We keep getting asked by companies for a reusable drinking bottle to hand out with their name on it, and I want our own: a straw bottle with a cover over the mouthpiece, for cold, still drinks at the desk, the gym and on the train. Think 200,000 a year. It's a giveaway, so it has to be cheap, but not so cheap that it leaks in someone's bag in the first week.

It should take roughly a litre; 900 ml is the least I'll accept. Ice cubes and a washing-up brush have to go in, so give me a clear opening of 50 mm or more. Keep it under 260 mm tall and 100 mm wide and deep with everything folded, and under 180 g empty. People drink with the bottle standing upright, and no more than 50 ml should stay behind. They should see how much is left, and see that the mouthpiece is clean without opening anything. Opening is a one-hand job: no more than 15 N from the thumb, then the cover gets out of the way by itself, at least 110 degrees, and stays off your face. Shutting is one-handed too.

In a bag it has to stay shut and dry any way up, whatever leans on it, and even if someone tugs the cover with 40 N. It needs something to carry it by with two fingers, good for a 40 N jerk when full. Someone will also catch the open cover on a strap, so allow 20 N at its tip. It's washed by hand and may sit in a warm car, up to 45 °C, but no fizzy or hot drinks. Whatever touches the drink must be food grade.

---

**What the brief really asks**

Two demands pull against each other. The cover must open with 15 N at the thumb and stay shut against a 40 N tug. A plain snap-on cover can't do both: a bead that holds 40 N at the front rim also needs about 40 N from the thumb there. So opening and locking need separate devices.

A full bottle weighs about 1.2 kg, or 12 N, so a 40 N jerk is over three times its weight. I set 50 N as the test load for both the tug and the jerk, and 25 N for the open cover. The 20 N on the open cover looks mild but acts on a long lever, and it will size the hinge.

**Getting a litre under 260 mm**

Shoulder, lid and cover take 89 mm of height above the straight part of the body. A slim body, 75 mm across and using the full 260 mm, holds about 690 ml in its cylinder and 190 ml in shoulder and neck. That is 880 ml, which misses. At 89 mm across, the bottle stands 233 mm high and holds about 820 ml in the cylinder, 125 ml in the shoulder and 95 ml in step and neck: 1.04 litres to the brim, and some 960 ml to the foot of the neck.

The neck is 61 mm outside with a 1.4 mm wall, which leaves a 58 mm opening. Its thread has a 4.233 mm pitch and a lead angle of just over 1 degree, so friction keeps the lid tight. A silicone ring under the deck, 2.3 mm thick at its bead, is squeezed by 0.5 mm, or 22%.

The body is clear copolyester, blown from a 33 mm tube, so the blow-up ratio is 89/33 = 2.7. Flattened, the tube is 52 mm wide, and the pinch-off ends inside the standing ring, which starts at a radius of about 29 mm. Blowing wants generous radii, hence the 12.5 mm heel, and a coarse thread that is hollow behind. The rim is trimmed to give the gasket a flat seat.

**Thumb, catch and lock**

A 22 mm button slides in a boss at the front of the lid. Its tail runs back under a bridge and carries a nose that reaches 1.2 mm into a window in the cover's catch tab. The stroke is 2.5 mm, so the nose clears the tab by 1.3 mm. A 2 mm cross pin in two slots stops the button both ways. The spring has 0.5 mm wire, 5 mm mean diameter and four active coils, which gives about 1.1 N/mm. Fitted at 7 mm from 10 mm free, it pushes with 3.3 N at rest and 6 N at full stroke. I expect 8 to 9 N at the thumb with friction. When the cover closes, 65-degree ramps on tab and nose push the button back, so shutting needs no second hand.

In a bag, something will press that button. A slide that blocks it would answer the press, but leave the tug on a 1.2 mm nose. I use an arch instead. It turns on the ends of the button pin and snaps over a 0.35 mm bead on the cover's hood. Raised, it stands straight above its pivot, so a tug goes down both legs into the pin. With 40 N at the cover's front, the arch takes 40 × 76/73 = 42 N, which is 7 MPa of shear in the pin and about 85 MPa of bending. Lowered, it lies against the collar, and a tight land in one eye keeps it there. Left bare, the raised arch would yield to about 6 N from behind, so the cover has a wall behind each leg and a web on either side of the thumb.

**A cover that leaves by itself**

The cover turns on a 2.5 mm pin behind the lid. A torsion spring on the pin is wound by 155 degrees when shut. That is about 20 N mm, against roughly 7 N mm from the weight of the cover. A round heel on the hinge arm beds on the collar at 130 degrees, where 25 degrees of wind remain to hold the cover back.

That heel bears only about 6.5 mm from the pin. With 20 N at the tip, 76 mm out, the pin sees 20 × 76/6.5, about 235 N. Per side that is 12 MPa of bearing in the 4 mm lugs, 16 MPa in the 2.9 mm cheeks and 24 MPa of shear in the pin. This is why lugs and cheeks are thick and the pins are stainless steel. Bending governs the pin: 117 N × 3.7 mm over 1.53 mm³ is about 280 MPa. Annealed 304 yields at about 205 MPa, so the pin has to be cut from hard-drawn wire.

The cover is clear copolyester, and its bell has an even 1.7 mm wall below the seal's seat, since every sink mark would show.

**Spout, air and the dry bag**

Drink rises through a 9 mm PP straw, a silicone connector and a 6.5 mm bore in the spout. The straw ends 4 mm above the floor's central dome and leaves about 30 ml behind. Air comes in through a 1.3 mm hole in a silicone grommet behind the spout, clear of the lips.

A flat silicone pad on the spout's rim, 2.4 mm thick and squeezed by 20%, would have 0.5 mm of travel. The cover moves by 0.6 mm there between being pressed onto the deck and hanging on the catch, which would change the pad's squeeze about fourfold. Instead, a conical plug sits on a dished diaphragm that gives by 1.8 mm. I estimate 4 to 5 N for that. An upturned bottle pushes on the plug with less than 0.1 N. The travel also takes up hinge play and the dip as the latch snaps over. A peg in the cover shuts the air hole. It lifts after 0.55 mm at 14 mm from the hinge, or 2.3 degrees; the plug follows at 2.9. A warmed bottle therefore breathes out through the vent first, but only for milliseconds.

**Making it at 200,000 a year**

Lid and handle are injection moulded in PP; button and latch in acetal, which slides well on pin and PP. The cover is moulded too. The lid needs two splits round the collar and a front slide. Its thread is chased after moulding and runs out into a relief, so the tool keeps a plain core. Stripping the thread off a core would stretch the collar by 1.7 in 31 mm, over 5%, and I don't trust the steep flanks to survive that. An unscrewing core would save the chasing, and should be priced before the tool is ordered. The silicone pieces are compression moulded, the straw is extruded and cut to length, the pins are cut from wire and knurled, and the springs are coiled from stainless spring wire.

**Assembly**

Snap the grommet into the deck and stretch the gasket over its lip. Fit the button spring and button. Press the seal into the cover and lay the torsion spring in the cover's fork. Set the cover between the lugs with the button held in, add the handle, and press the hinge pin through. Set the latch and press in its pin. Push on connector and straw, screw the lid down and leak-test.

**Check against the brief**

- 900 ml: met, 1.04 litres to the brim.
- 50 mm opening: met, 58 mm.
- 260 mm high, 100 mm wide and deep: met, 233 mm, 89 mm and 91 mm with the loop hanging.
- 180 g: I estimate 150 to 160 g, of which the body is about 103 g (58,000 mm² × 1.4 mm × 1.27 g/cm³). To be weighed.
- 50 ml left behind: met, about 30 ml.
- Level visible: met, the whole body is clear.
- Their name on it: the straight wall has room, 89 mm across and about 130 mm high, but the print isn't in the model yet. It must leave a strip clear for the level.
- Mouthpiece visible: met for its outside, missed for the funnel in its mouth, which lies behind the seal. A frosted seal would hide it, so this one is moulded clear, in a polished tool; it stays a miss until samples show the funnel through it.
- 15 N at the thumb: an estimated 8 to 9 N on the button, after about 6 N to lower the latch, to be tested. Shutting takes an estimated 17 N on the cover's top, also to be tested. The force to raise the latch afterwards is still to be worked out, and tried with one hand.
- 110 degrees and off your face: met with the bottle upright, 130 degrees, where the spring and the cover's own weight hold it back.
- Dry any way up: to be tested.
- Shut whatever leans on it: missed. With the latch up, a press on the button can't release the cover, but about 6 N forward on the latch's tab may lower it, and 9 N on the button then opens it. The walls behind the legs and the two webs, 22 mm apart and 1 mm higher than the tab, keep off things with a broad, flat side. What fits between the webs, such as a pen or a key, can still push the latch down. How the latch can yield to a thumb but not to those has to be worked out, and tested in a packed bag.
- 40 N on the cover: to be tested. I put the lid's lasting limit at about 50 N, a factor of 1.25 where I would like 1.5.
- Two fingers in the loop: met, the opening is 27 mm high and up to 42 mm wide.
- 40 N on the loop, and 20 N on the open cover: to be tested. The lugs' roots are the place to watch.
- 45 °C and food grade: to be confirmed with the chosen grades.
- Cheap: not costed. Fifteen pieces and a chased thread work against it. The buyer has to name a target price, and quotes are needed before tools are ordered.

Known weak spots:

- The button pin sits only 3 mm, 1.5 diameters, from the boss's front and top. At 4 mm the boss's lower corner would be 14.1 mm from the pivot and foul the arch, which has a 14 mm inner radius. Look for cracks there on first samples; more plastic round the pin, and a better factor against the tug, would take a wider arch.
- The lid is thickest at the lugs' roots, which may sink and set the cooling time.
- The chased thread leaves a thin feather at its relief, which must be trimmed off before it can break into the drink.
- The cover's mould shuts off at a shallow angle beside hood and hinge arm, and will wear there.
- The webs beside the thumb, 1.4 mm thick at the foot, run into the clear bell and may leave sink marks there. They should thin to 1 mm where they meet its 1.7 mm wall.
- The button doesn't come out for washing; it can only be rinsed through the open bridge. Whether that gets dried juice out has to be tried on samples; if not, the button must come out.
- The spout seal and the connector pull off for washing, so they are loose small parts near young children. A printed warning to keep them from young children has to go with every bottle, and is still to be drawn up.
- The vent opens only just before the spout, so a warm bottle can still squirt. Lowering the latch must lift the peg while the plug still shuts, though the bottle then drips if tipped, and a bag stays dry only if nothing in it lowers the latch; catch height, plug travel and the latch's bevel, which must then draw the hood down by 3 mm (73 mm × tan 2.3°), have to be worked out.

**Next steps**

The first two aren't in the model that follows, and all three hold up its release:

1. Keep narrow things from lowering the latch.
2. Let the pressure off before the spout opens.
3. Check the view through samples of the clear seal.

design.py (build123d, millimetres) builds the pieces and their assembly, and ends with product, the parts list, where each made piece names the folder of its shop programs. Its other words: bodies: what moves as one, the first standing still; joins: how the copies of a body hold; joints: a tree, each at 0 in the pose drawn; after: joints that move first; holds_by: the pair that keeps a setting, or hand, or load; stops: copies that meet at the end of a range; springs: their two ends; order: each copy with the way it comes from, and how far; show: about six seconds of the product at work; comes_out: pulls right out; yearly: how many are made in a year; spec: the ratings, loads, sizes and flows of such a product; lead: screwed in along its way; aside: pushed off its place meanwhile.

FILE: design.py
"""One-litre straw bottle with a push-button flip cover, a safety latch and a carrying loop."""
from math import asin, cos, degrees, radians, sin, sqrt, tan

from build123d import *


PLAY = 0.25  # between moulded faces that move
PRESS = 0.1  # pins in their seats, on the diameter; their knurls, which stand 0.2 more, are not drawn
GRIP = 0.6  # silicone on what it grips, on the diameter
BARB, BARB_L, RIB = 0.2, 1, 0.3  # barbs on post, lip and spigot, and ribs in the connector, hold the silicone when wet
DRAFT = 0.6

BODY_R, BODY_WALL, HEEL_R = 44.5, 1.4, 12.5
SHOULDER = [(BODY_R, 144), (42.4, 157), (36.3, 168)]
STEP_R, STEP_Z, STEP_ROUND = 35.2, 173.5, 3.5
NECK_R = 30.5
FOOT_R, RECESS_R, RECESS_H, DOME_R, DOME_H = 28, 25, 1.2, 11.5, 2.6  # a shallow recess, as the mould has no base plug

# Neck thread: two turns with the pitch of a 63 mm SP-400 finish and a deeper buttress ridge; only this lid has to fit it
THREAD_R, PITCH, TURNS, THREAD_Z = 32.4, 25.4 / 6, 2, 180.5
THREAD_W, FLANK, BACK_FLANK, RUN_ON, HOLLOW_W, HOLLOW_H = 2.6, 15, 35, 10, 1.8, 0.6
THREAD_PLAY = 0.4  # over each crest
GROOVE_W, RELIEF_Z, RELIEF_W = 1.7, -18.1, 4

# Lid: its heights, and those of the cover, count from the top of the deck
DECK_Z, DECK_T = 205, 2.2
COLLAR_H, COLLAR_R, COLLAR_TOP_R, COLLAR_ROUND = 29.5, 35.25, 33.5, 2.4
SEAM_W, SEAM_H = 0.4, 0.12
SPOUT_R, SPOUT_FOOT_R, SPOUT_H, SPOUT_WALL = 12.5, 12.9, 22, 1.8
BORE_R, MOUTH_R, MOUTH_H = 30.85, 32.85, 1.2  # the bore centres the neck's rim
COLLAR_WALL = 3.5  # as moulded, even from the mouth to the relief; it thins from there to the deck
LIP_R, LIP_T, LIP_H = 27.1, 1.6, 3.2  # the lip clears a blown neck whose wall is up to 2.7 thick
SIP_D, FUNNEL_R, FUNNEL_H, SPIGOT_Z = 6.5, 3.45, 3.2, 6
BOSS_R, BOSS_BORE_R, BOSS_Y, BOSS_L = 13.6, 11.3, -40.5, 14  # its length leaves a diameter of plastic ahead of the button pin
BRIDGE_Y, BRIDGE_L, BRIDGE_WALL, NOTCH_H = -28.4, 7, 1.8, 0.8  # open at both ends, so that it rinses

# Button and catch
BUTTON_R, BUTTON_Y, BUTTON_Z, DISH_R, DISH_H = 11, -43.4, -3, 8.5, 0.6
BUTTON_WALL, BUTTON_FACE_T, CUP_L, STROKE = 1.5, 2.1, 8, 2.5
PIVOT_Y, BUTTON_PIN_D = -37.5, 2
TAIL_W, TAIL_TOP, TAIL_END, TAIL_ROUND, RAIL_W = 12.2, 4.6, -22.5, 2.4, 1.5
TAB_Y, TAB_W, TAB_T, WINDOW_W, WINDOW_H, WINDOW_ROUND = -32, 8.6, 2.6, 5, 4, 0.7
SILL_Z, OVERLAP, RAMP, LAND = 2.4, 1.2, 65, 0.3
CATCH_GAP = 0.6  # the raised latch holds the tab's sill so far under the nose, and a pressed button comes back
COIL_D, COIL_WIRE, COIL_TURNS, COIL_FREE = 5.5, 0.5, 4, 10
COIL_DROP, COIL_SEAT_Y, COIL_PEG_D, COIL_PEG_L = 5.2, -34.3, 4.2, 1.8

# Cover
COVER_GAP, COVER_H, COVER_WALL, COVER_ROUND = 0.6, 28, 1.7, 4
COVER_R, COVER_RIM_Z, COVER_TOP_R = 31, 2.4, 17
FLARE = [(COVER_R, COVER_RIM_Z), (23.3, 6.4), (19, 13.5)]
HOOD_L, NIB_W, NIB_H = 25, 1.2, 0.2
SADDLE_R, BEAD_R, BEAD_AHEAD, BEAD_H = 11, 0.7, 1.4, 0.35  # the latch snaps over a broad bead on the hood, and bears on the saddle behind it
STOP_W, STOP_T, STOP_H = 7, 1.6, 3.2
GUARD_GAP, GUARD_T, GUARD_RISE = 22, 1.4, 1  # the guard behind the raised latch leaves room for a thumb, and stands higher than the latch's tab
SEAT_R, POST_R, POST_WALL, POST_H = 14.6, 9, 1, 2.7  # the seal's rim is squeezed between seat and post

# Hinge
HINGE_Y, HINGE_Z, HINGE_PIN_D, HINGE_PIN_POINT = 35.5, 3.3, 2.5, 1
ARM_W, CHEEK_T, ROOF_T, KNUCKLE_R, ARM_FOOT = 17, 2.9, 2.1, 4.1, -2
LUG_R, LUG_T, LUG_Y, LUG_FOOT, LUG_TAPER, LUG_TAPER_Z = 4, 4, 29.7, 26, 8, 1
HEEL_DROP, HEEL_ROUND, FORK_T = 2.2, 1.5, 1.2
COVER_DOWN, COVER_CAUGHT, COVER_OPEN = -0.45, 0.5, 130  # pressed onto the deck; with its sill on the button's nose; with its heel on the collar
WIRE_D, WIND_R, WIND_PITCH, WINDS = 0.6, 1.7, 0.65, 15
LEG_L, LEG_SPLAY, PRELOAD = 9, 8.4, 155

# Latch
LATCH_IN_R, LATCH_OUT_R, THUMB_W, THUMB_H = 14, 17.2, 19.4, 2.9
LATCH_FRONT, LATCH_EYE_R, LATCH_LEG = 0.8, 2.8, 4
LEAD_L, LEAD_H = 2, 1.3  # a bevel behind the arch draws the cover down
TIGHT, TIGHT_L = 0.08, 1.2  # a short land in the left eye is tight on the pin, and keeps the latch where it is put
LATCH_DOWN = 185.1  # where its thumb tab meets the collar

# Handle
HANDLE_W, HANDLE_L, HANDLE_BAR, HANDLE_BEND = 54, 53, 6, 11
HANDLE_T, HANDLE_EYE_R, HANDLE_EYE_W, HANDLE_NECK, HANDLE_HIP = 4.4, 3.3, 6.2, 8, 26
TIE_W, TIE_T = 5.5, 4  # a bar between the legs keeps the eyes on the pin
HANDLE_LEAN, HANDLE_UP = 9.9, 224.6  # lying on the shoulder; swung from there onto the cover

# Straw and silicone pieces; the silicone is 40 Shore A, and is drawn as moulded, into what it presses on
STRAW_D, STRAW_WALL, STRAW_Z = 9, 1, 8
SEAL_GAP, SEAL_SQUEEZE = 0.4, 0.3
PLUG_D, PLUG_TIP_D, PLUG_TRAVEL = 9, 5, 1.8  # the plug rides on a diaphragm, which gives by this travel
DIAPHRAGM_T, DIAPHRAGM_DISH = 2.4, 1.2
# Notches in the post and grooves in the seal's rim vent the rooms behind the seal to the dry side
AIRWAYS, AIRWAY_W, AIRWAY_SIDE, AIRWAY_TOP = 4, 1.6, 1, 0.5
GASKET_D, GASKET_T, GASKET_BEAD_R, GASKET_BEAD_H, GASKET_SQUEEZE = 60.8, 2, 29.6, 0.3, 0.5
CONNECTOR_D, CONNECTOR_L, SOCKET_L = 13, 30, 10
VENT_Y, VENT_D, VENT_HOLE_D, VENT_PEG_D, VENT_SQUEEZE = 21.5, 1.3, 5, 3, 0.55  # the peg lifts before the plug does
GROMMET_D, GROMMET_T, STEM_D, STEM_BORE_D, GROMMET_BARB_D = 8, 3, 5.4, 3, 6.6

SLOPE = tan(radians(DRAFT))
ROOT_R = THREAD_R + THREAD_PLAY
RELIEF_R = ROOT_R + 0.05
GROOVE_OPEN = GROOVE_W + 2 * (ROOT_R - NECK_R) * tan(radians(FLANK))
GROOVE_Z = THREAD_Z - DECK_Z + (GROOVE_OPEN - THREAD_W) / 2 - 0.08  # flank on flank with the neck's ridge
NECK_TOP = DECK_Z - DECK_T - GASKET_T - GASKET_BEAD_H + GASKET_SQUEEZE
CATCH_Z = SILL_Z + CATCH_GAP
NOSE_Y = TAB_Y + TAB_T - OVERLAP
COIL_Y = BUTTON_Y + BUTTON_FACE_T
COIL_L = COIL_SEAT_Y - COIL_Y
LUG_X = ARM_W / 2 + PLAY
EYE_X = LUG_X + LUG_T + PLAY
HINGE_PIN_L, BUTTON_PIN_L = 2 * (EYE_X + HANDLE_EYE_W), 2 * LATCH_OUT_R
ROOF_Z = 2 * HINGE_Z + ROOF_T
CEILING_Z = COVER_H - COVER_WALL
CONNECTOR_Z = DECK_Z + SPIGOT_Z + SOCKET_L - CONNECTOR_L
STRAW_L = CONNECTOR_Z + SOCKET_L - STRAW_Z
WIND_ANGLE = 360 * WINDS + 180 - 2 * LEG_SPLAY
WIND_L = WIND_PITCH * WIND_ANGLE / 360
ON_BASE = (Align.CENTER, Align.CENTER, Align.MIN)
ON_EDGE = (Align.CENTER, Align.MIN)


def across(y, z=0):
    """A sketch plane square to the button's axis, facing the front."""
    return Plane((0, y, z), x_dir=(1, 0, 0), z_dir=(0, -1, 0))


def near(shapes, *points):
    """The vertex or edge nearest to each point."""
    return [shapes.sort_by_distance(p)[0] for p in points]


def barb(r, z):
    """The outline of a barb round a tube of radius r, down to the tube's end at z."""
    return [(r, z + BARB_L), (r + BARB, z + BARB_L - BARB), (r - BARB, z)]


def rib(r, z):
    """The outline of a rib at height z inside a bore of radius r, from above."""
    return [(r, z + 3 * RIB), (r - RIB, z), (r, z - 3 * RIB)]


def thread(root, crest, z, width, back_flank=BACK_FLANK, turns=TURNS, rounded=0.25):
    """A right-hand ridge that bears on its steep lower flank. It passes the front at height z, and runs on a little at both ends."""
    z -= PITCH * RUN_ON / 360
    lower, upper = ([(r, z + side * (width / 2 - (r - root) * tan(radians(angle)))) for r in (root - 0.3, crest)] for side, angle in ((-1, FLANK), (1, back_flank)))
    with BuildPart() as ridge:
        with BuildSketch(Plane.XZ) as section:
            Polygon(*lower, *upper[::-1], align=None)
            if rounded:
                fillet(near(section.vertices(), lower[1], upper[1]), rounded)
        with BuildLine():
            Helix(PITCH, PITCH * (turns + RUN_ON / 180), root, center=(0, 0, z))
        sweep(is_frenet=True)
    return ridge.part.rotate(Axis.Z, -90 - RUN_ON)


def body_form(wall=0):
    """The bottle as a solid, less a wall all round; its neck runs on past the rim."""
    top = NECK_TOP + 20
    with BuildPart() as form:
        with BuildSketch(Plane.XZ) as section:
            with BuildLine():
                RadiusArc((0, DOME_H), (DOME_R, RECESS_H), (DOME_R**2 / (DOME_H - RECESS_H) + DOME_H - RECESS_H) / 2)
                Polyline((DOME_R, RECESS_H), (RECESS_R, RECESS_H), (FOOT_R, 0), (BODY_R, 0), SHOULDER[0])
                ThreePointArc(*SHOULDER)
                Polyline(SHOULDER[-1], (STEP_R, STEP_Z), (NECK_R, STEP_Z), (NECK_R, top), (0, top), (0, DOME_H))
            make_face()
            for corner, radius in (((DOME_R, RECESS_H), 6), ((RECESS_R, RECESS_H), 5), ((FOOT_R, 0), 5), ((BODY_R, 0), HEEL_R), (SHOULDER[0], 30),
                                   (SHOULDER[-1], 5), ((STEP_R, STEP_Z), STEP_ROUND), ((NECK_R, STEP_Z), 1)):
                fillet(near(section.vertices(), corner), radius)
            if wall:
                mirror(about=Plane.YZ)
                offset(amount=-wall)
                split(bisect_by=Plane.YZ)
        revolve(axis=Axis.Z)
    return form.part


def neck_thread():
    return thread(NECK_R, THREAD_R, THREAD_Z, THREAD_W)


def make_body():
    outside, inside, ridge = body_form(), body_form(BODY_WALL), neck_thread()
    hollow = thread(NECK_R - BODY_WALL, NECK_R - BODY_WALL + HOLLOW_H, THREAD_Z, HOLLOW_W)
    with BuildPart() as body:
        add(outside)
        add(inside, mode=Mode.SUBTRACT)
        split(bisect_by=Plane.XY.offset(NECK_TOP), keep=Keep.BOTTOM)
        add(ridge)
        add(hollow, mode=Mode.SUBTRACT)  # a blown thread is hollow inside
    return body.part


def tail_prism(grow, front, back):
    """The outline of the button's tail, grown all round, from front to back; it narrows to the back."""
    grow += (TAB_Y - front) * SLOPE
    with BuildPart() as prism:
        with BuildSketch(across(front, (PLAY + TAIL_TOP) / 2)) as outline:
            Rectangle(TAIL_W + 2 * grow, TAIL_TOP - PLAY + 2 * grow)
            fillet(outline.vertices().group_by(Axis.Y)[-1], TAIL_ROUND + grow)
        extrude(amount=front - back, taper=DRAFT)
    return prism.part


def tail_passage(front):
    """The room under the bridge that the tail slides in."""
    return tail_prism(PLAY - 0.05, front, BRIDGE_Y + BRIDGE_L)


def boss_bore():
    """The drafted bore that the button slides in."""
    return Solid.make_cone(BOSS_BORE_R - BOSS_L * SLOPE, BOSS_BORE_R, BOSS_L, across(BOSS_Y + BOSS_L, BUTTON_Z))


def lug_gap():
    """The drafted room between the hinge lugs."""
    with BuildPart() as gap:
        with BuildSketch(Plane.XZ):
            Trapezoid(2 * (LUG_X + COLLAR_H * SLOPE), 2 * COLLAR_H, 90 - DRAFT, rotation=180)
        extrude(amount=-2 * HINGE_Y)
    return gap.part


def collar_r(z):
    """The collar's outside radius at height z."""
    return COLLAR_TOP_R + (COLLAR_TOP_R - COLLAR_R) * z / COLLAR_H


def lid_moulding():
    """The lid before its thread is cut."""
    spout_in, funnel = SPOUT_R - SPOUT_WALL, SPOUT_H - FUNNEL_H
    seam_z = BUTTON_Z - (BOSS_R + BOSS_BORE_R) / 2
    seam_r = collar_r(seam_z)
    passage, gap = tail_passage(BRIDGE_Y), lug_gap()
    with BuildPart() as boss:
        with BuildSketch(across(BOSS_Y, BUTTON_Z)):
            Circle(BOSS_R)
        extrude(amount=-BOSS_L)
        add(boss_bore(), mode=Mode.SUBTRACT)
        fillet(boss.edges().group_by(Axis.Y)[0], 0.4)
        split(bisect_by=Plane.XY, keep=Keep.BOTTOM)
        with Locations((0, BOSS_Y, seam_z)):  # the seam runs on over the boss
            Box(SEAM_W, 2 * SEAM_H, BOSS_R - BOSS_BORE_R - 1)
        with BuildSketch(across(COIL_SEAT_Y, BUTTON_Z - COIL_DROP)):  # spring seat and peg
            Circle(COIL_D / 2 + 0.3)
        extrude(amount=-2)
        with BuildSketch(across(COIL_SEAT_Y, BUTTON_Z - COIL_DROP)):
            Circle(COIL_PEG_D / 2)
        extrude(amount=COIL_PEG_L, taper=5)
    with BuildPart() as lug:
        with BuildSketch(Plane.YZ.offset(LUG_X + LUG_T)):
            with BuildLine():
                tail = PolarLine((HINGE_Y, HINGE_Z), LUG_R, -20, mode=Mode.PRIVATE) @ 1
                nose = PolarLine((HINGE_Y, HINGE_Z), LUG_R, 140, mode=Mode.PRIVATE) @ 1
                ThreePointArc(tail, (HINGE_Y, HINGE_Z + LUG_R), nose)
                Polyline(nose, (LUG_Y, -0.5), (LUG_Y, -LUG_FOOT), tail)
            make_face()
        extrude(amount=-2 * LUG_T)
        add(gap, mode=Mode.SUBTRACT)
        split(bisect_by=Plane((LUG_X + LUG_T, 0, LUG_TAPER_Z), z_dir=(-1, 0, tan(radians(LUG_TAPER)))))  # below its eye it thins to a rib
    with BuildPart() as lid:
        with BuildSketch(Plane.XZ) as outside:
            Polygon((0, -COLLAR_H), (COLLAR_R, -COLLAR_H), (COLLAR_TOP_R, 0), (SPOUT_FOOT_R, 0), (SPOUT_R, SPOUT_H), (spout_in, SPOUT_H),
                    (FUNNEL_R, funnel), (SIP_D / 2, SPIGOT_Z), (0, SPIGOT_Z), align=None)
            fillet(near(outside.vertices(), (COLLAR_TOP_R, 0)), COLLAR_ROUND)
            fillet(near(outside.vertices(), (SPOUT_FOOT_R, 0), (SPOUT_R, SPOUT_H), (spout_in, SPOUT_H), (FUNNEL_R, funnel)), 1)
        revolve(axis=Axis.Z)
        with BuildSketch(Plane.YZ):  # the seam where the mould's splits meet
            Polygon((-COLLAR_R - SEAM_H, -COLLAR_H), (1 - COLLAR_R, -COLLAR_H), (1 - seam_r, seam_z), (-seam_r - SEAM_H, seam_z), align=None)
        extrude(amount=SEAM_W / 2, both=True)
        add(boss.part)
        add([lug.part, lug.part.mirror(Plane.YZ)])
        fillet(lid.edges(Select.NEW), 0.6)
        with BuildSketch(Plane.XZ) as room:  # gasket seat, lip and spigot
            skirt = [(MOUTH_R, -COLLAR_H), *[(collar_r(z) - COLLAR_WALL, z) for z in (MOUTH_H - COLLAR_H, RELIEF_Z)], (BORE_R, -DECK_T)]
            tip = -DECK_T - LIP_H
            lip = [(LIP_R + 0.3, -DECK_T), (LIP_R, -DECK_T - 0.5), (LIP_R, tip + 1.6), (LIP_R + BARB, tip + 0.8), (LIP_R - 0.1, tip),
                   (LIP_R - LIP_T / 2, tip), (LIP_R - LIP_T, -DECK_T)]  # of even thickness at its barb, so that it bends out of the core
            spout = [(SPOUT_FOOT_R - SPOUT_WALL, -DECK_T), (spout_in, SPOUT_H - SPOUT_WALL)]
            spigot = [(STRAW_D / 2 + 0.1, funnel - SPOUT_WALL + 0.5), *barb(STRAW_D / 2, SPIGOT_Z)]
            Polygon((0, -COLLAR_H), *skirt, *lip, *spout, *spigot, (0, SPIGOT_Z), align=None)
            fillet(near(room.vertices(), spout[0]), 2.5)
            fillet(near(room.vertices(), skirt[-1], lip[-1], spout[1], spigot[0]), 0.6)
        revolve(axis=Axis.Z, mode=Mode.SUBTRACT)
        with BuildSketch():  # a bridge holds the button's tail down
            with Locations((0, BRIDGE_Y)):
                Rectangle(TAIL_W + 2 * (PLAY + BRIDGE_WALL), BRIDGE_L, align=ON_EDGE)
        extrude(amount=TAIL_TOP + PLAY + BRIDGE_WALL, taper=DRAFT)
        fillet(lid.edges(Select.LAST).group_by(Axis.Z)[-1].filter_by(Axis.Y), TAIL_ROUND + BRIDGE_WALL)
        add(passage, mode=Mode.SUBTRACT)
        with BuildSketch(across(BRIDGE_Y - 0.5)):  # a notch in the deck's edge takes the tab's tip
            RectangleRounded(TAB_W + PLAY, 2 * NOTCH_H, 0.5)
        extrude(amount=COLLAR_TOP_R + BRIDGE_Y + 1, taper=-DRAFT, mode=Mode.SUBTRACT)
        with Locations((0, VENT_Y)):
            Cylinder(VENT_HOLE_D / 2, 3 * DECK_T, mode=Mode.SUBTRACT)
        for y, z, d in ((PIVOT_Y, BUTTON_Z, BUTTON_PIN_D), (HINGE_Y, HINGE_Z, HINGE_PIN_D)):
            with Locations((0, y, z)):
                Cylinder((d - PRESS) / 2, 2 * COLLAR_R, rotation=(0, 90, 0), mode=Mode.SUBTRACT)
    return lid.part


def make_lid():
    moulding, groove = lid_moulding(), thread(NECK_R, ROOT_R, GROOVE_Z - 2 * PITCH, GROOVE_OPEN, FLANK, TURNS + 2, rounded=0)
    with BuildPart() as lid:
        add(moulding)
        with BuildSketch(Plane.XY.offset(RELIEF_Z)):
            Circle(RELIEF_R)
        extrude(amount=RELIEF_W, mode=Mode.SUBTRACT)
        add(groove, mode=Mode.SUBTRACT)
    return lid.part


def bell(wall=0):
    """The cover's bell as a solid, less a wall."""
    with BuildPart() as form:
        with BuildSketch(Plane.XZ) as section:
            with BuildLine():
                Polyline((0, COVER_H), (0, -10), (COVER_R + 0.6, -10), FLARE[0])
                flare = ThreePointArc(*FLARE)
                TangentArc(FLARE[-1], (COVER_TOP_R, COVER_H), tangent=flare % 1)
                Line((COVER_TOP_R, COVER_H), (0, COVER_H))
            make_face()
            fillet(near(section.vertices(), (COVER_TOP_R, COVER_H)), COVER_ROUND)
            if wall:
                mirror(about=Plane.YZ)
                offset(amount=-wall)
                split(bisect_by=Plane.YZ)
            else:
                fillet(near(section.vertices(), FLARE[0]), 1)
        revolve(axis=Axis.Z)
    return form.part


def cover_room():
    """The hollow under bell, hood and hinge arm; it narrows to the seal's seat."""
    inside, low = bell(COVER_WALL), CEILING_Z - POST_H - 0.5
    seat = turned((SEAT_R, COVER_H), (SEAT_R + 0.05, low), (COVER_TOP_R, low - 3), (COVER_TOP_R, COVER_H))
    with BuildPart() as room:
        add(inside)
        add(seat, mode=Mode.SUBTRACT)
        with BuildSketch(across(BOSS_Y, BUTTON_Z)):
            Circle(BUTTON_R + COVER_GAP)
        extrude(amount=-HOOD_L)
        with BuildSketch(Plane.XY.offset(ARM_FOOT)):
            with Locations((0, SPOUT_R)):
                Rectangle(ARM_W - 2 * CHEEK_T, HINGE_Y + KNUCKLE_R + 0.5 - SPOUT_R, align=ON_EDGE)
        extrude(amount=2 * HINGE_Z - ARM_FOOT, taper=DRAFT)
    return room.part


def arm_prism():
    """The drafted width of the hinge arm."""
    with BuildPart() as prism:
        with BuildSketch(Plane.XY.offset(ARM_FOOT)):
            Rectangle(ARM_W, 3 * HINGE_Y)
        extrude(amount=COVER_H, taper=DRAFT)
    return prism.part


def tab_window(front):
    """The window in the catch tab, from front to the tab's back."""
    with BuildPart() as window:
        with BuildSketch(across(TAB_Y + TAB_T + 0.2, SILL_Z)):
            RectangleRounded(WINDOW_W, WINDOW_H, WINDOW_ROUND, align=ON_EDGE)
        extrude(amount=TAB_Y + TAB_T + 0.2 - front)
    return window.part

def make_cover():
    outside, room, prism, window = bell(), cover_room(), arm_prism(), tab_window(TAB_Y - 1)
    collar = turned((0, -COLLAR_H), (COLLAR_R, -COLLAR_H), (COLLAR_TOP_R, 0), (0, 0)).rotate(Axis((0, HINGE_Y, HINGE_Z), (1, 0, 0)), COVER_OPEN)
    rise = COVER_OPEN - 90
    with BuildPart() as arm:  # two cheeks under a roof, closed by a round heel that beds on the collar when the cover is open
        with BuildSketch(Plane.YZ) as side:
            with BuildLine():
                knuckle = CenterArc((HINGE_Y, HINGE_Z), KNUCKLE_R, 180, 180 + rise - degrees(asin(HEEL_DROP / KNUCKLE_R)))
                tip = PolarLine(knuckle @ 1, ROOF_Z - (knuckle @ 1).Y, rise, length_mode=LengthMode.VERTICAL) @ 1
                Polyline(tip, (SPOUT_R, ROOF_Z), (SPOUT_R, HINGE_Z), knuckle @ 0)
            make_face()
            fillet(near(side.vertices(), tip), HEEL_ROUND)
            with Locations((SPOUT_R, COVER_GAP)):
                Rectangle(HINGE_Y - SPOUT_R, HINGE_Z, align=Align.MIN)
        extrude(amount=ARM_W, both=True)
        add(prism, mode=Mode.INTERSECT)
        fillet([e for e in arm.edges() if abs(e.center().X) > 1 and e.center().Z > ROOF_Z - 0.1 and e.length > ARM_W], 0.6)
        add(collar, mode=Mode.SUBTRACT)
        with Locations((0, HINGE_Y, HINGE_Z)):
            Cylinder((HINGE_PIN_D + PLAY) / 2, 2 * ARM_W, rotation=(0, 90, 0), mode=Mode.SUBTRACT)
    with BuildPart() as fork:  # holds the spring's coil on the axis until the pin is in
        with BuildSketch(Plane.YZ):
            with Locations((HINGE_Y, HINGE_Z)):
                Polygon((-3.2, 0), (3.2, 0), (KNUCKLE_R + 1, 1.8), (KNUCKLE_R + 1, HINGE_Z + 0.5), (-KNUCKLE_R, HINGE_Z + 0.5), align=None)
                Circle(WIND_R + WIRE_D / 2 + 0.2, mode=Mode.SUBTRACT)
        extrude(amount=FORK_T / 2, both=True)
    with BuildPart() as hood:
        with BuildSketch(across(BOSS_Y, BUTTON_Z)):
            Circle(BOSS_R)
        extrude(amount=-HOOD_L)
        fillet(hood.edges().sort_by(Axis.Y)[0], 0.4)
        centre = BUTTON_Z + LATCH_IN_R - SADDLE_R
        with BuildSketch(Plane.YZ):  # saddle and bead: crescents that fade into the hood
            with Locations((PIVOT_Y - BEAD_AHEAD, centre + SADDLE_R)):
                Rectangle(BEAD_AHEAD + 0.4, 2, align=(Align.MIN, Align.MAX))
                with Locations((0, BEAD_H - BEAD_R)):
                    Circle(BEAD_R)
        revolve(axis=Axis((0, 0, centre), (0, 1, 0)))
        with Locations((0, BOSS_Y, BUTTON_Z + BOSS_R - 1.2)):  # nib on the hood's nose
            Box(NIB_W, 2 * NIB_H, 1.4)
        with BuildSketch(Plane.XY.offset(BUTTON_Z + BOSS_R - 1)):  # stop behind the latch
            with Locations((0, PIVOT_Y + LATCH_EYE_R + 0.05)):
                RectangleRounded(STOP_W, STOP_T, 0.4, align=ON_EDGE)
        extrude(amount=STOP_H + 1, taper=DRAFT)
    with BuildPart() as guard:  # a wall behind the latch's leg, and a web beside the thumb that runs into the bell
        inner, back, half = GUARD_GAP / 2, PIVOT_Y + LATCH_EYE_R + PLAY, GUARD_T / 2
        wall_top, web_top = BUTTON_Z + LATCH_IN_R, BUTTON_Z + LATCH_OUT_R + THUMB_H + GUARD_RISE
        for x, y, width, depth, top in ((inner + half, back, LATCH_OUT_R - inner - half, GUARD_T, wall_top),
                                        (inner, back + half, GUARD_T, -back - POST_R, web_top)):
            with BuildSketch(Plane.XY.offset(COVER_GAP)):
                with Locations((x, y)):
                    Rectangle(width, depth, align=Align.MIN)
            extrude(amount=top - COVER_GAP, taper=DRAFT)
        fillet(near(guard.edges(), (LATCH_OUT_R, back + half, wall_top)), 3)
        fillet(near(guard.edges(), (inner + half, back + half, web_top)), 1)
    with BuildPart() as tab:  # the button's nose holds down the sill of its window
        with BuildSketch():
            with Locations((0, TAB_Y)):
                Rectangle(TAB_W, TAB_T, align=ON_EDGE)
        extrude(amount=BUTTON_Z + BOSS_BORE_R + 0.6, taper=-DRAFT)
        chamfer(tab.edges().group_by(Axis.Z)[0].sort_by(Axis.Y)[:-1], 1)  # lead-in at the front and both sides
        with BuildSketch(Plane.YZ):  # ramp
            with Locations((TAB_Y + TAB_T, SILL_Z - LAND)):
                Rectangle(TAB_T, 3 * SILL_Z, rotation=RAMP - 90, align=(Align.MIN, Align.CENTER))
        extrude(amount=TAB_W, both=True, mode=Mode.SUBTRACT)
        add(window, mode=Mode.SUBTRACT)
    with BuildPart() as post:  # holds the seal; air passes through its notches
        with BuildSketch(Plane.XZ):
            bore, low = POST_R - POST_WALL, CEILING_Z - POST_H
            Polygon((POST_R, CEILING_Z - 0.5), (POST_R + 0.3, CEILING_Z), (bore - 0.1, CEILING_Z), (bore, low), *barb(POST_R, low)[::-1], align=None)
        revolve(axis=Axis.Z)
        with PolarLocations(POST_R, AIRWAYS):
            Box(4 * POST_WALL, AIRWAY_W, COVER_H, align=ON_BASE, mode=Mode.SUBTRACT)
    with BuildPart() as cover:
        add([outside, hood.part])
        split(bisect_by=Plane.XY.offset(COVER_GAP))
        add(arm.part)
        waist = FLARE[1][0]  # hood and arm blend into the bell
        fillet(near(cover.edges(), (0, -waist, BUTTON_Z + BOSS_R), (0, waist, ROOF_Z)), 0.6)
        add([guard.part, guard.part.mirror(Plane.YZ)])
        add(room, mode=Mode.SUBTRACT)
        add([tab.part, fork.part, post.part])
        with BuildSketch(Plane((0, VENT_Y, GROMMET_T - VENT_SQUEEZE))):  # vent peg
            Circle(VENT_PEG_D / 2)
        extrude(amount=ROOF_Z - 0.3 - GROMMET_T + VENT_SQUEEZE, taper=-DRAFT)
    return cover.part


def tail_opening():
    """The opening in the button's tail that the tab stands in; it leaves a ramped nose."""
    front, bar, half = TAB_Y - STROKE - 0.5, TAB_Y + TAB_T + 0.5, TAIL_W / 2 - RAIL_W
    top = NOSE_Y + (TAIL_TOP - CATCH_Z - LAND) / tan(radians(RAMP))
    with BuildPart() as opening:
        with BuildSketch(Plane.XY.offset(CATCH_Z - 0.3)):
            with Locations((0, front)):
                Rectangle(2 * half, bar - front, align=ON_EDGE)
        extrude(amount=3 * BUTTON_R)
        with BuildSketch(Plane.YZ) as nose:
            Polygon((bar, 0), (bar, TAIL_TOP), (top, TAIL_TOP), (NOSE_Y, CATCH_Z + LAND), (NOSE_Y, 0), align=None)
            fillet(near(nose.vertices(), (top, TAIL_TOP)), 0.8)
        extrude(amount=WINDOW_W / 2 - WINDOW_ROUND, both=True, mode=Mode.SUBTRACT)
    return opening.part


def collar_room():
    """What the collar takes from the button's rim when it is pressed."""
    return Pos(0, -STROKE - PLAY, -COLLAR_H) * Solid.make_cone(COLLAR_R, 2 * COLLAR_TOP_R - COLLAR_R, 2 * COLLAR_H)


def make_button():
    """Drawn in its place on the lid, then moved to its own origin on the pin."""
    tail, opening, lean = tail_prism(0, COIL_Y, TAIL_END), tail_opening(), (NOSE_Y - COIL_Y) * SLOPE
    with BuildPart() as slide:
        add(tail)
        with BuildSketch(across(COIL_Y, CATCH_Z - lean)):
            Rectangle(TAIL_W - 2 * (RAIL_W + lean), 2 * TAIL_TOP, align=(Align.CENTER, Align.MAX))
        extrude(amount=COIL_Y - TAIL_END, taper=-DRAFT, mode=Mode.SUBTRACT)
        add(opening, mode=Mode.SUBTRACT)
    with BuildPart() as button:
        with BuildSketch(Plane.XY.offset(BUTTON_Z)) as section:
            inner = BUTTON_R - BUTTON_WALL
            Polygon((0, BUTTON_Y + DISH_H), (DISH_R - 1.8, BUTTON_Y + DISH_H), (DISH_R, BUTTON_Y), (BUTTON_R - CUP_L * SLOPE, BUTTON_Y), (BUTTON_R, COIL_Y + CUP_L),
                    (inner + CUP_L * SLOPE, COIL_Y + CUP_L), (inner, COIL_Y), (0, COIL_Y), align=None)
            fillet(near(section.vertices(), (DISH_R - 1.8, BUTTON_Y + DISH_H), (DISH_R, BUTTON_Y)), 4)
            fillet(near(section.vertices(), (BUTTON_R, BUTTON_Y)), 1.3)
        revolve(axis=Axis((0, 0, BUTTON_Z), (0, 1, 0)))
        add(collar_room(), mode=Mode.SUBTRACT)
        add(slide.part)
        with BuildSketch(across(COIL_Y, BUTTON_Z - COIL_DROP)):  # spring peg
            Circle(COIL_PEG_D / 2)
            Circle(COIL_PEG_D / 2 - 0.9, mode=Mode.SUBTRACT)
        extrude(amount=-COIL_PEG_L)
        with BuildSketch(Plane.YZ):  # slots for the pin
            with Locations((PIVOT_Y - STROKE / 2, BUTTON_Z)):
                SlotOverall(BUTTON_PIN_D + STROKE, BUTTON_PIN_D + PLAY)
        extrude(amount=BOSS_R, both=True, mode=Mode.SUBTRACT)
    return button.part.translate((0, -PIVOT_Y, -BUTTON_Z), transform=True)


def latch_eyes():
    """The holes through both legs, along x. The right one clears the pin's knurl."""
    free, tight, land, end = (BUTTON_PIN_D + PLAY) / 2, (BUTTON_PIN_D - TIGHT) / 2, -LATCH_IN_R - TIGHT_L, 2 * LATCH_OUT_R
    return turned((0, -end), (free, -end), (free, land - 0.2), (tight, land), (tight, 0), (free, 0), (free, end), (0, end)).rotate(Axis.Y, 90)


def make_latch():
    """Lying on its back, with its pivot along x."""
    outer, inner, low = LATCH_OUT_R, LATCH_IN_R, -LATCH_LEG - 1
    height, eyes = outer + THUMB_H, latch_eyes()
    root = (THUMB_W / 2 + 0.6, sqrt(outer**2 - (THUMB_W / 2 + 0.6) ** 2))
    x, y = THUMB_W / 2, THUMB_H + sqrt(outer**2 - THUMB_W**2 / 4)
    with BuildPart() as latch:
        with BuildSketch() as front:
            with BuildLine():
                Polyline((inner, 0), (inner, low), (outer, low), (outer, 0))
                RadiusArc((outer, 0), root, -outer)
                Line(root, (x, y))
                mirror(about=Plane.YZ)
                ThreePointArc((x, y), (0, height), (-x, y))
                CenterArc((0, 0), inner, 0, 180)
            make_face()
            fillet(front.vertices().filter_by_position(Axis.Y, 1, height), 1.8)
        extrude(amount=-low, taper=DRAFT)
        mirror(about=Plane.XY)
        with BuildSketch(Plane.YZ) as side:
            with BuildLine():
                eye = CenterArc((LATCH_EYE_R - LATCH_LEG, 0), LATCH_EYE_R, 90, 180)
                FilletPolyline(eye @ 0, (1.5, LATCH_EYE_R), (5, LATCH_FRONT), (height + 1, LATCH_FRONT), radius=4)
                Polyline((height + 1, LATCH_FRONT), (height + 1, -LATCH_EYE_R), eye @ 1)
            make_face()
        extrude(amount=height, both=True, mode=Mode.INTERSECT)
        rims = [e for face in latch.faces() if abs(face.normal_at().Z) > 0.99 for e in face.edges() if e.length > 10]
        fillet(rims, 0.5)
        with Locations((0, LEAD_H + 0.5, -LATCH_EYE_R)):  # the bevel fades out toward the eyes
            Cone(inner - 0.5, inner - 0.5 - 2 * LEAD_H, 2 * LEAD_L, align=ON_BASE, mode=Mode.SUBTRACT)
        add(eyes, mode=Mode.SUBTRACT)
    return latch.part


def make_handle():
    eye, side, foot = EYE_X + HANDLE_EYE_W / 2, (HANDLE_W - HANDLE_BAR) / 2, HANDLE_L - HANDLE_BAR / 2
    half = [(eye, 0), (eye, -HANDLE_NECK), (side, -HANDLE_HIP), (side, -foot)]
    with BuildPart() as handle:
        with BuildLine(Plane.XZ):
            FilletPolyline(*half, *[(-x, z) for x, z in half[::-1]], radius=HANDLE_BEND)
        with BuildSketch():
            with Locations((eye, 0)):
                SlotOverall(HANDLE_BAR, HANDLE_T)
        sweep()
        with BuildSketch(Plane.YZ):  # tie bar
            with Locations((0, -(HANDLE_NECK + HANDLE_HIP) / 2)):
                SlotOverall(TIE_W, TIE_T, rotation=90)
        extrude(amount=(eye + side) / 2 - 1, both=True)
        with Locations((eye, 0, 0), (-eye, 0, 0)):  # eyes
            Cylinder(HANDLE_EYE_R, HANDLE_EYE_W, rotation=(0, 90, 0))
        Cylinder((HINGE_PIN_D + PLAY) / 2, HANDLE_W, rotation=(0, 90, 0), mode=Mode.SUBTRACT)
    return handle.part


def tube(outer, inner, length):
    with BuildPart() as part:
        with BuildSketch():
            Circle(outer / 2)
            Circle(inner / 2, mode=Mode.SUBTRACT)
        extrude(amount=length)
    return part.part


def turned(*outline):
    with BuildPart() as part:
        with BuildSketch(Plane.XZ):
            Polygon(*outline, align=None)
        revolve(axis=Axis.Z)
    return part.part


def make_straw():
    return tube(STRAW_D, STRAW_D - 2 * STRAW_WALL, STRAW_L)


def make_gasket():  # a flat ring with a sealing bead; it lies over the lip's barb
    bore, outer, bead = LIP_R - GRIP / 2, GASKET_D / 2, GASKET_BEAD_R
    return turned((bore, 0), (bead - 0.6, 0), (bead - 0.2, -GASKET_BEAD_H), (bead + 0.2, -GASKET_BEAD_H), (bead + 0.6, 0), (outer, 0), (outer, GASKET_T), (bore, GASKET_T))


def make_spout_seal():
    """A cup whose rim hooks over the post's barb, and whose floor is a closed, dished diaphragm with a conical plug; its heights count from the deck."""
    floor, back, top = SPOUT_H + SEAL_GAP, CEILING_Z - POST_H, CEILING_Z - 0.5
    outer, hook, edge = SEAT_R + SEAL_SQUEEZE, POST_R - SEAL_SQUEEZE, POST_R - POST_WALL - 0.3
    cone = [(d / 2, SPOUT_H - FUNNEL_H - PLUG_TRAVEL + d / 2 - FUNNEL_R - 0.2) for d in (PLUG_TIP_D, PLUG_D)]
    root, hub = (PLUG_D / 2 + 0.2, floor - DIAPHRAGM_DISH), floor - DIAPHRAGM_DISH + DIAPHRAGM_T
    groove = [(hook, back + BARB_L + 0.1), (POST_R + BARB, back + BARB_L), (POST_R + BARB, back)]
    with BuildPart() as seal:
        with BuildSketch(Plane.XZ) as section:
            Polygon((0, cone[0][1]), *cone, root, (SPOUT_R - SPOUT_WALL, floor), (outer, floor), (outer, top), (hook + 0.4, top), (hook, top - 0.4), *groove,
                    (edge, back), (root[0], hub), (0, hub), align=None)
            fillet(near(section.vertices(), root, (outer, floor)), 0.6)
            fillet(near(section.vertices(), (outer, top)), 1.2)
        revolve(axis=Axis.Z)
        with PolarLocations(outer, AIRWAYS):  # grooves over the rim's top and down its side
            Box(2 * AIRWAY_SIDE, AIRWAY_W, COVER_H, align=ON_BASE, mode=Mode.SUBTRACT)
            with Locations((0, 0, top)):
                Box(outer, AIRWAY_W, 2 * AIRWAY_TOP, mode=Mode.SUBTRACT)
    return seal.part


def make_connector():
    socket, bore, outer = (STRAW_D - GRIP) / 2, STRAW_D / 2 - STRAW_WALL, CONNECTOR_D / 2
    half = [(bore, SOCKET_L), (socket, SOCKET_L), *rib(socket, SOCKET_L / 2), (socket, 1), (socket + 0.5, 0), (outer, 0)]
    return turned(*half, *[(r, CONNECTOR_L - z) for r, z in half[::-1]])


def make_vent_grommet():
    vent, bore, stem, head, flange = (d / 2 for d in (VENT_D, STEM_BORE_D, STEM_D, GROMMET_BARB_D, GROMMET_D))
    return turned((bore, -DECK_T - 2), (stem - 0.4, -DECK_T - 2), (head, -DECK_T - 0.5), (head, -DECK_T), (stem, -DECK_T), (stem, 0),
                  (flange, 0), (flange, GROMMET_T - 0.6), (flange - 0.6, GROMMET_T), (vent, GROMMET_T), (vent, 0), (bore, vent - bore))


def pin_outline(d, length, point=0.4):
    tip, end = d / 2 - point * 0.45, length / 2
    return [(0, -end), (tip, -end), (d / 2, point - end), (d / 2, end - point), (tip, end), (0, end)]


def make_hinge_pin():  # its long points find the row of holes
    return turned(*pin_outline(HINGE_PIN_D, HINGE_PIN_L, HINGE_PIN_POINT))


def make_button_pin():
    return turned(*pin_outline(BUTTON_PIN_D, BUTTON_PIN_L))


def make_button_spring():
    return tube(COIL_D, COIL_D - 2 * COIL_WIRE, COIL_L)


def leg_tips():
    """The ends of the cover spring's wire: on the deck, and under the cover."""
    a = radians(WIND_ANGLE)
    return Vector(WIND_R, -LEG_L, 0), Vector(WIND_R * cos(a) - LEG_L * sin(a), WIND_R * sin(a) + LEG_L * cos(a), WIND_L)


def make_cover_spring():
    low, high = leg_tips()
    with BuildPart() as spring:
        with BuildLine():
            coil = Helix(WIND_PITCH, WIND_L, WIND_R)
            Line(low, coil @ 0)
            Line(coil @ 1, high)
        with BuildSketch(Plane(low, z_dir=(0, 1, 0))):
            Circle(WIRE_D / 2)
        sweep()
    return spring.part


HINGE = (0, HINGE_Y, DECK_Z + HINGE_Z)
PIVOT = (0, PIVOT_Y, DECK_Z + BUTTON_Z)
CARRY_AT = Vector(0, 0, HANDLE_BAR - HANDLE_L).rotate(Axis.X, HANDLE_LEAN) + HINGE
COIL_Z = DECK_Z + BUTTON_Z - COIL_DROP
WIND_PLACE = Plane((-WIND_L / 2, *HINGE[1:]), x_dir=(0, sin(radians(LEG_SPLAY)), -cos(radians(LEG_SPLAY))), z_dir=(1, 0, 0))

if __name__ == "__main__":
    assembly = Compound(children=[
        Location((0, 0, 0)) * make_body(),  # Body-1
        Location((0, 0, DECK_Z)) * make_lid(),  # Lid-1
        Location((0, 0, DECK_Z)) * make_cover(),  # Cover-1
        Location(PIVOT) * make_button(),  # Button-1
        Location(PIVOT, (90, 0, 0)) * make_latch(),  # Latch-1
        Location(HINGE, (HANDLE_LEAN, 0, 0)) * make_handle(),  # Handle-1
        Location((0, 0, STRAW_Z)) * make_straw(),  # Straw-1
        Location((0, 0, CONNECTOR_Z)) * make_connector(),  # Connector-1
        Location((0, 0, DECK_Z - DECK_T - GASKET_T)) * make_gasket(),  # Gasket-1
        Location((0, 0, DECK_Z)) * make_spout_seal(),  # Spout seal-1
        Location((0, VENT_Y, DECK_Z)) * make_vent_grommet(),  # Vent grommet-1
        Location(HINGE, (0, 90, 0)) * make_hinge_pin(),  # Hinge pin-1
        Location(PIVOT, (0, 90, 0)) * make_button_pin(),  # Button pin-1
        Location((0, COIL_SEAT_Y, COIL_Z), (90, 0, 0)) * make_button_spring(),  # Button spring-1
        Location(WIND_PLACE) * make_cover_spring(),  # Cover spring-1
    ])

TEAL, WHITE, FROSTED = "#2b6178 plastic", "#eeeef4 plastic", "#cfdbe2 plastic"  # straw and silicone are translucent, but for the clear spout seal
product = {
    "name": "Push-button straw bottle, 1 litre",
    "yearly": 200000,
    "pieces": {
        "Body": {"folder": "body", "material": "copolyester", "finish": "#2f86b4 clear"},
        "Lid": {"folder": "lid", "material": "PP", "finish": TEAL},
        "Cover": {"folder": "cover", "material": "copolyester", "finish": "clear"},
        "Button": {"folder": "button", "material": "acetal (POM)", "finish": WHITE},
        "Latch": {"folder": "latch", "material": "acetal (POM)", "finish": WHITE},
        "Handle": {"folder": "handle", "material": "PP", "finish": TEAL},
        "Straw": {"folder": "straw", "material": "PP", "finish": FROSTED},
        "Connector": {"folder": "connector", "material": "silicone", "finish": FROSTED},
        "Gasket": {"folder": "gasket", "material": "silicone", "finish": FROSTED},
        "Spout seal": {"folder": "spout_seal", "material": "silicone", "finish": "clear"},
        "Vent grommet": {"folder": "vent_grommet", "material": "silicone", "finish": FROSTED},
        "Hinge pin": {"folder": "hinge_pin", "material": "stainless steel 304", "finish": "stainless steel"},
        "Button pin": {"folder": "button_pin", "material": "stainless steel 304", "finish": "stainless steel"},
        "Button spring": {"folder": "button_spring", "material": "stainless spring steel 301", "finish": "stainless steel"},
        "Cover spring": {"folder": "cover_spring", "material": "stainless spring steel 301", "finish": "stainless steel"},
    },
    "bodies": {
        "bottle": ["Body-1"],
        "lid": ["Lid-1", "Gasket-1", "Connector-1", "Straw-1", "Vent grommet-1", "Hinge pin-1", "Button pin-1", "Button spring-1", "Cover spring-1"],
        "cover": ["Cover-1", "Spout seal-1"],
        "button": ["Button-1"],
        "latch": ["Latch-1"],
        "handle": ["Handle-1"],
    },
    "joins": [
        # Gasket, connector and seal are stretched onto their seats, and pull off for washing
        ["Hinge pin-1", "Lid-1", "press"], ["Button pin-1", "Lid-1", "press"], ["Gasket-1", "Lid-1", "press"], ["Vent grommet-1", "Lid-1", "snap"],
        ["Connector-1", "Lid-1", "press"], ["Straw-1", "Connector-1", "press"], ["Spout seal-1", "Cover-1", "press"],
    ],

    "joints": [
        {"name": "lid", "type": "screw", "on": "bottle", "moves": "lid", "at": [0, 0, DECK_Z], "axis": [0, 0, 1], "pitch": PITCH, "range": [0, 360 * TURNS + 2 * RUN_ON],
         "comes_out": True, "holds_by": ["Gasket-1", "Body-1"]},
        # The latch itself presses the cover down as it rides over the bead
        {"name": "latch", "type": "hinge", "on": "lid", "moves": "latch", "at": PIVOT, "axis": [1, 0, 0], "range": [0, LATCH_DOWN],
         "after": {"cover": COVER_DOWN}, "holds_by": ["Latch-1", "Button pin-1"]},
        {"name": "button", "type": "slide", "on": "lid", "moves": "button", "at": PIVOT, "axis": [0, 1, 0], "range": [0, STROKE]},
        # The raised latch holds the cover at 0; with the latch down, it rises until the button's nose catches it.
        # The button has to be in only for the cover's first few degrees; on closing, the tab pushes it in by its ramp
        {"name": "cover", "type": "hinge", "on": "lid", "moves": "cover", "at": HINGE, "axis": [-1, 0, 0], "range": [COVER_DOWN, COVER_OPEN],
         "after": {"latch": LATCH_DOWN, "button": STROKE}, "holds_by": ["Button-1", "Cover-1"]},
        {"name": "handle", "type": "hinge", "on": "lid", "moves": "handle", "at": HINGE, "axis": [1, 0, 0], "range": [0, HANDLE_UP], "holds_by": "hand"},
    ],

    "stops": [
        {"joint": "button", "at": 0, "between": ["Button-1", "Button pin-1"]},
        {"joint": "button", "at": STROKE, "between": ["Button-1", "Button pin-1"]},
        {"joint": "cover", "at": COVER_DOWN, "between": ["Cover-1", "Lid-1"]},
        {"joint": "cover", "at": COVER_OPEN, "between": ["Cover-1", "Lid-1"]},
        {"joint": "latch", "at": 0, "between": ["Latch-1", "Cover-1"]},
        {"joint": "latch", "at": LATCH_DOWN, "between": ["Latch-1", "Lid-1"]},
        {"joint": "handle", "at": 0, "between": ["Handle-1", "Body-1"]},
        {"joint": "handle", "at": HANDLE_UP, "between": ["Handle-1", "Cover-1"]},
    ],
    "springs": [
        {"copy": "Button spring-1", "from": ["lid", [0, COIL_SEAT_Y, COIL_Z]], "to": ["button", [0, COIL_Y, COIL_Z]]},
        {"copy": "Cover spring-1", "from": ["lid", WIND_PLACE.from_local_coords(leg_tips()[0])], "to": ["cover", WIND_PLACE.from_local_coords(leg_tips()[1])]},
    ],
    "order": [
        {"put": ["Body-1"]},
        {"group": "top", "steps": [
            {"put": ["Lid-1"]},
            {"put": ["Vent grommet-1"], "from": [0, 0, 1], "travel": 30},
            {"put": ["Gasket-1"], "from": [0, 0, -1], "travel": 35},
            {"put": ["Button spring-1"], "from": [0, -1, 0], "travel": 15},
            {"put": ["Button-1"], "from": [0, -1, 0], "travel": 30},
            {"group": "cap", "steps": [{"put": ["Cover-1"]}, {"put": ["Spout seal-1"], "from": [0, 0, -1], "travel": 35},
                                       {"put": ["Cover spring-1"], "from": [0, 0, -1], "travel": 15}]},
            {"put": ["@cap"], "from": [0, 0, 1], "travel": 30, "aside": {"Button-1": [0, STROKE, 0]}},
            {"put": ["Handle-1"], "from": [0, 1, 0], "travel": 20},
            {"put": ["Hinge pin-1"], "from": [1, 0, 0], "travel": 40},
            {"put": ["Latch-1"], "from": [0, 0, 1], "travel": 35},
            {"put": ["Button pin-1"], "from": [1, 0, 0], "travel": 40},
            {"put": ["Connector-1"], "from": [0, 0, -1], "travel": 55},
            {"put": ["Straw-1"], "from": [0, 0, -1], "travel": 35},
        ]},
        {"put": ["@top"], "path": [[0, 0, PITCH * (TURNS + 1)], [0, 0, 190]], "lead": PITCH, "at": [0, 0, DECK_Z]},
    ],
    "spec": {
        "size": [2 * BODY_R, None, DECK_Z + COVER_H],
        "grams": 149,
        "loads": [{"on": "Cover-1", "newtons": 50, "way": [0, 0, 1]}, {"on": "Handle-1", "newtons": 50, "way": CARRY_AT - HINGE, "at": CARRY_AT},
                  {"joint": "cover", "newtons": 25}, {"joint": "button", "newtons": 60}],
        "flows": [
            {"of": "water", "bar": 0.1, "in": [0, 0, STRAW_Z + 2], "out": [0, -PLUG_D / 2 - 2, DECK_Z + SPOUT_H - 1.2], "open": {"cover": COVER_OPEN}, "shut": {"cover": 0}, "bore": 6},
            {"of": "air", "bar": 0.1, "in": [0, VENT_Y, DECK_Z + GROMMET_T - 0.1], "out": [0, VENT_Y, DECK_Z - 8], "open": {"cover": COVER_OPEN}, "shut": {"cover": 0}, "bore": 1},
        ],
    },
    "show": [
        {"move": {"cover": COVER_DOWN}, "seconds": 0.1},
        {"move": {"latch": LATCH_DOWN}, "seconds": 0.9},
        {"move": {"cover": COVER_CAUGHT}, "seconds": 0.1},
        {"move": {"button": STROKE}, "seconds": 0.4},
        {"move": {"cover": COVER_OPEN}, "seconds": 0.6},
        {"move": {"button": 0}, "seconds": 0.6},
        {"move": {"cover": 10, "button": STROKE}, "seconds": 0.8},
        {"move": {"cover": COVER_DOWN}, "seconds": 0.2},
        {"move": {"button": 0}, "seconds": 0.2},
        {"move": {"latch": 0}, "seconds": 0.8},
        {"move": {"cover": 0}, "seconds": 0.1},
        {"move": {"handle": 170}, "seconds": 0.8},
        {"move": {"handle": 0}, "seconds": 0.8},
    ],
}
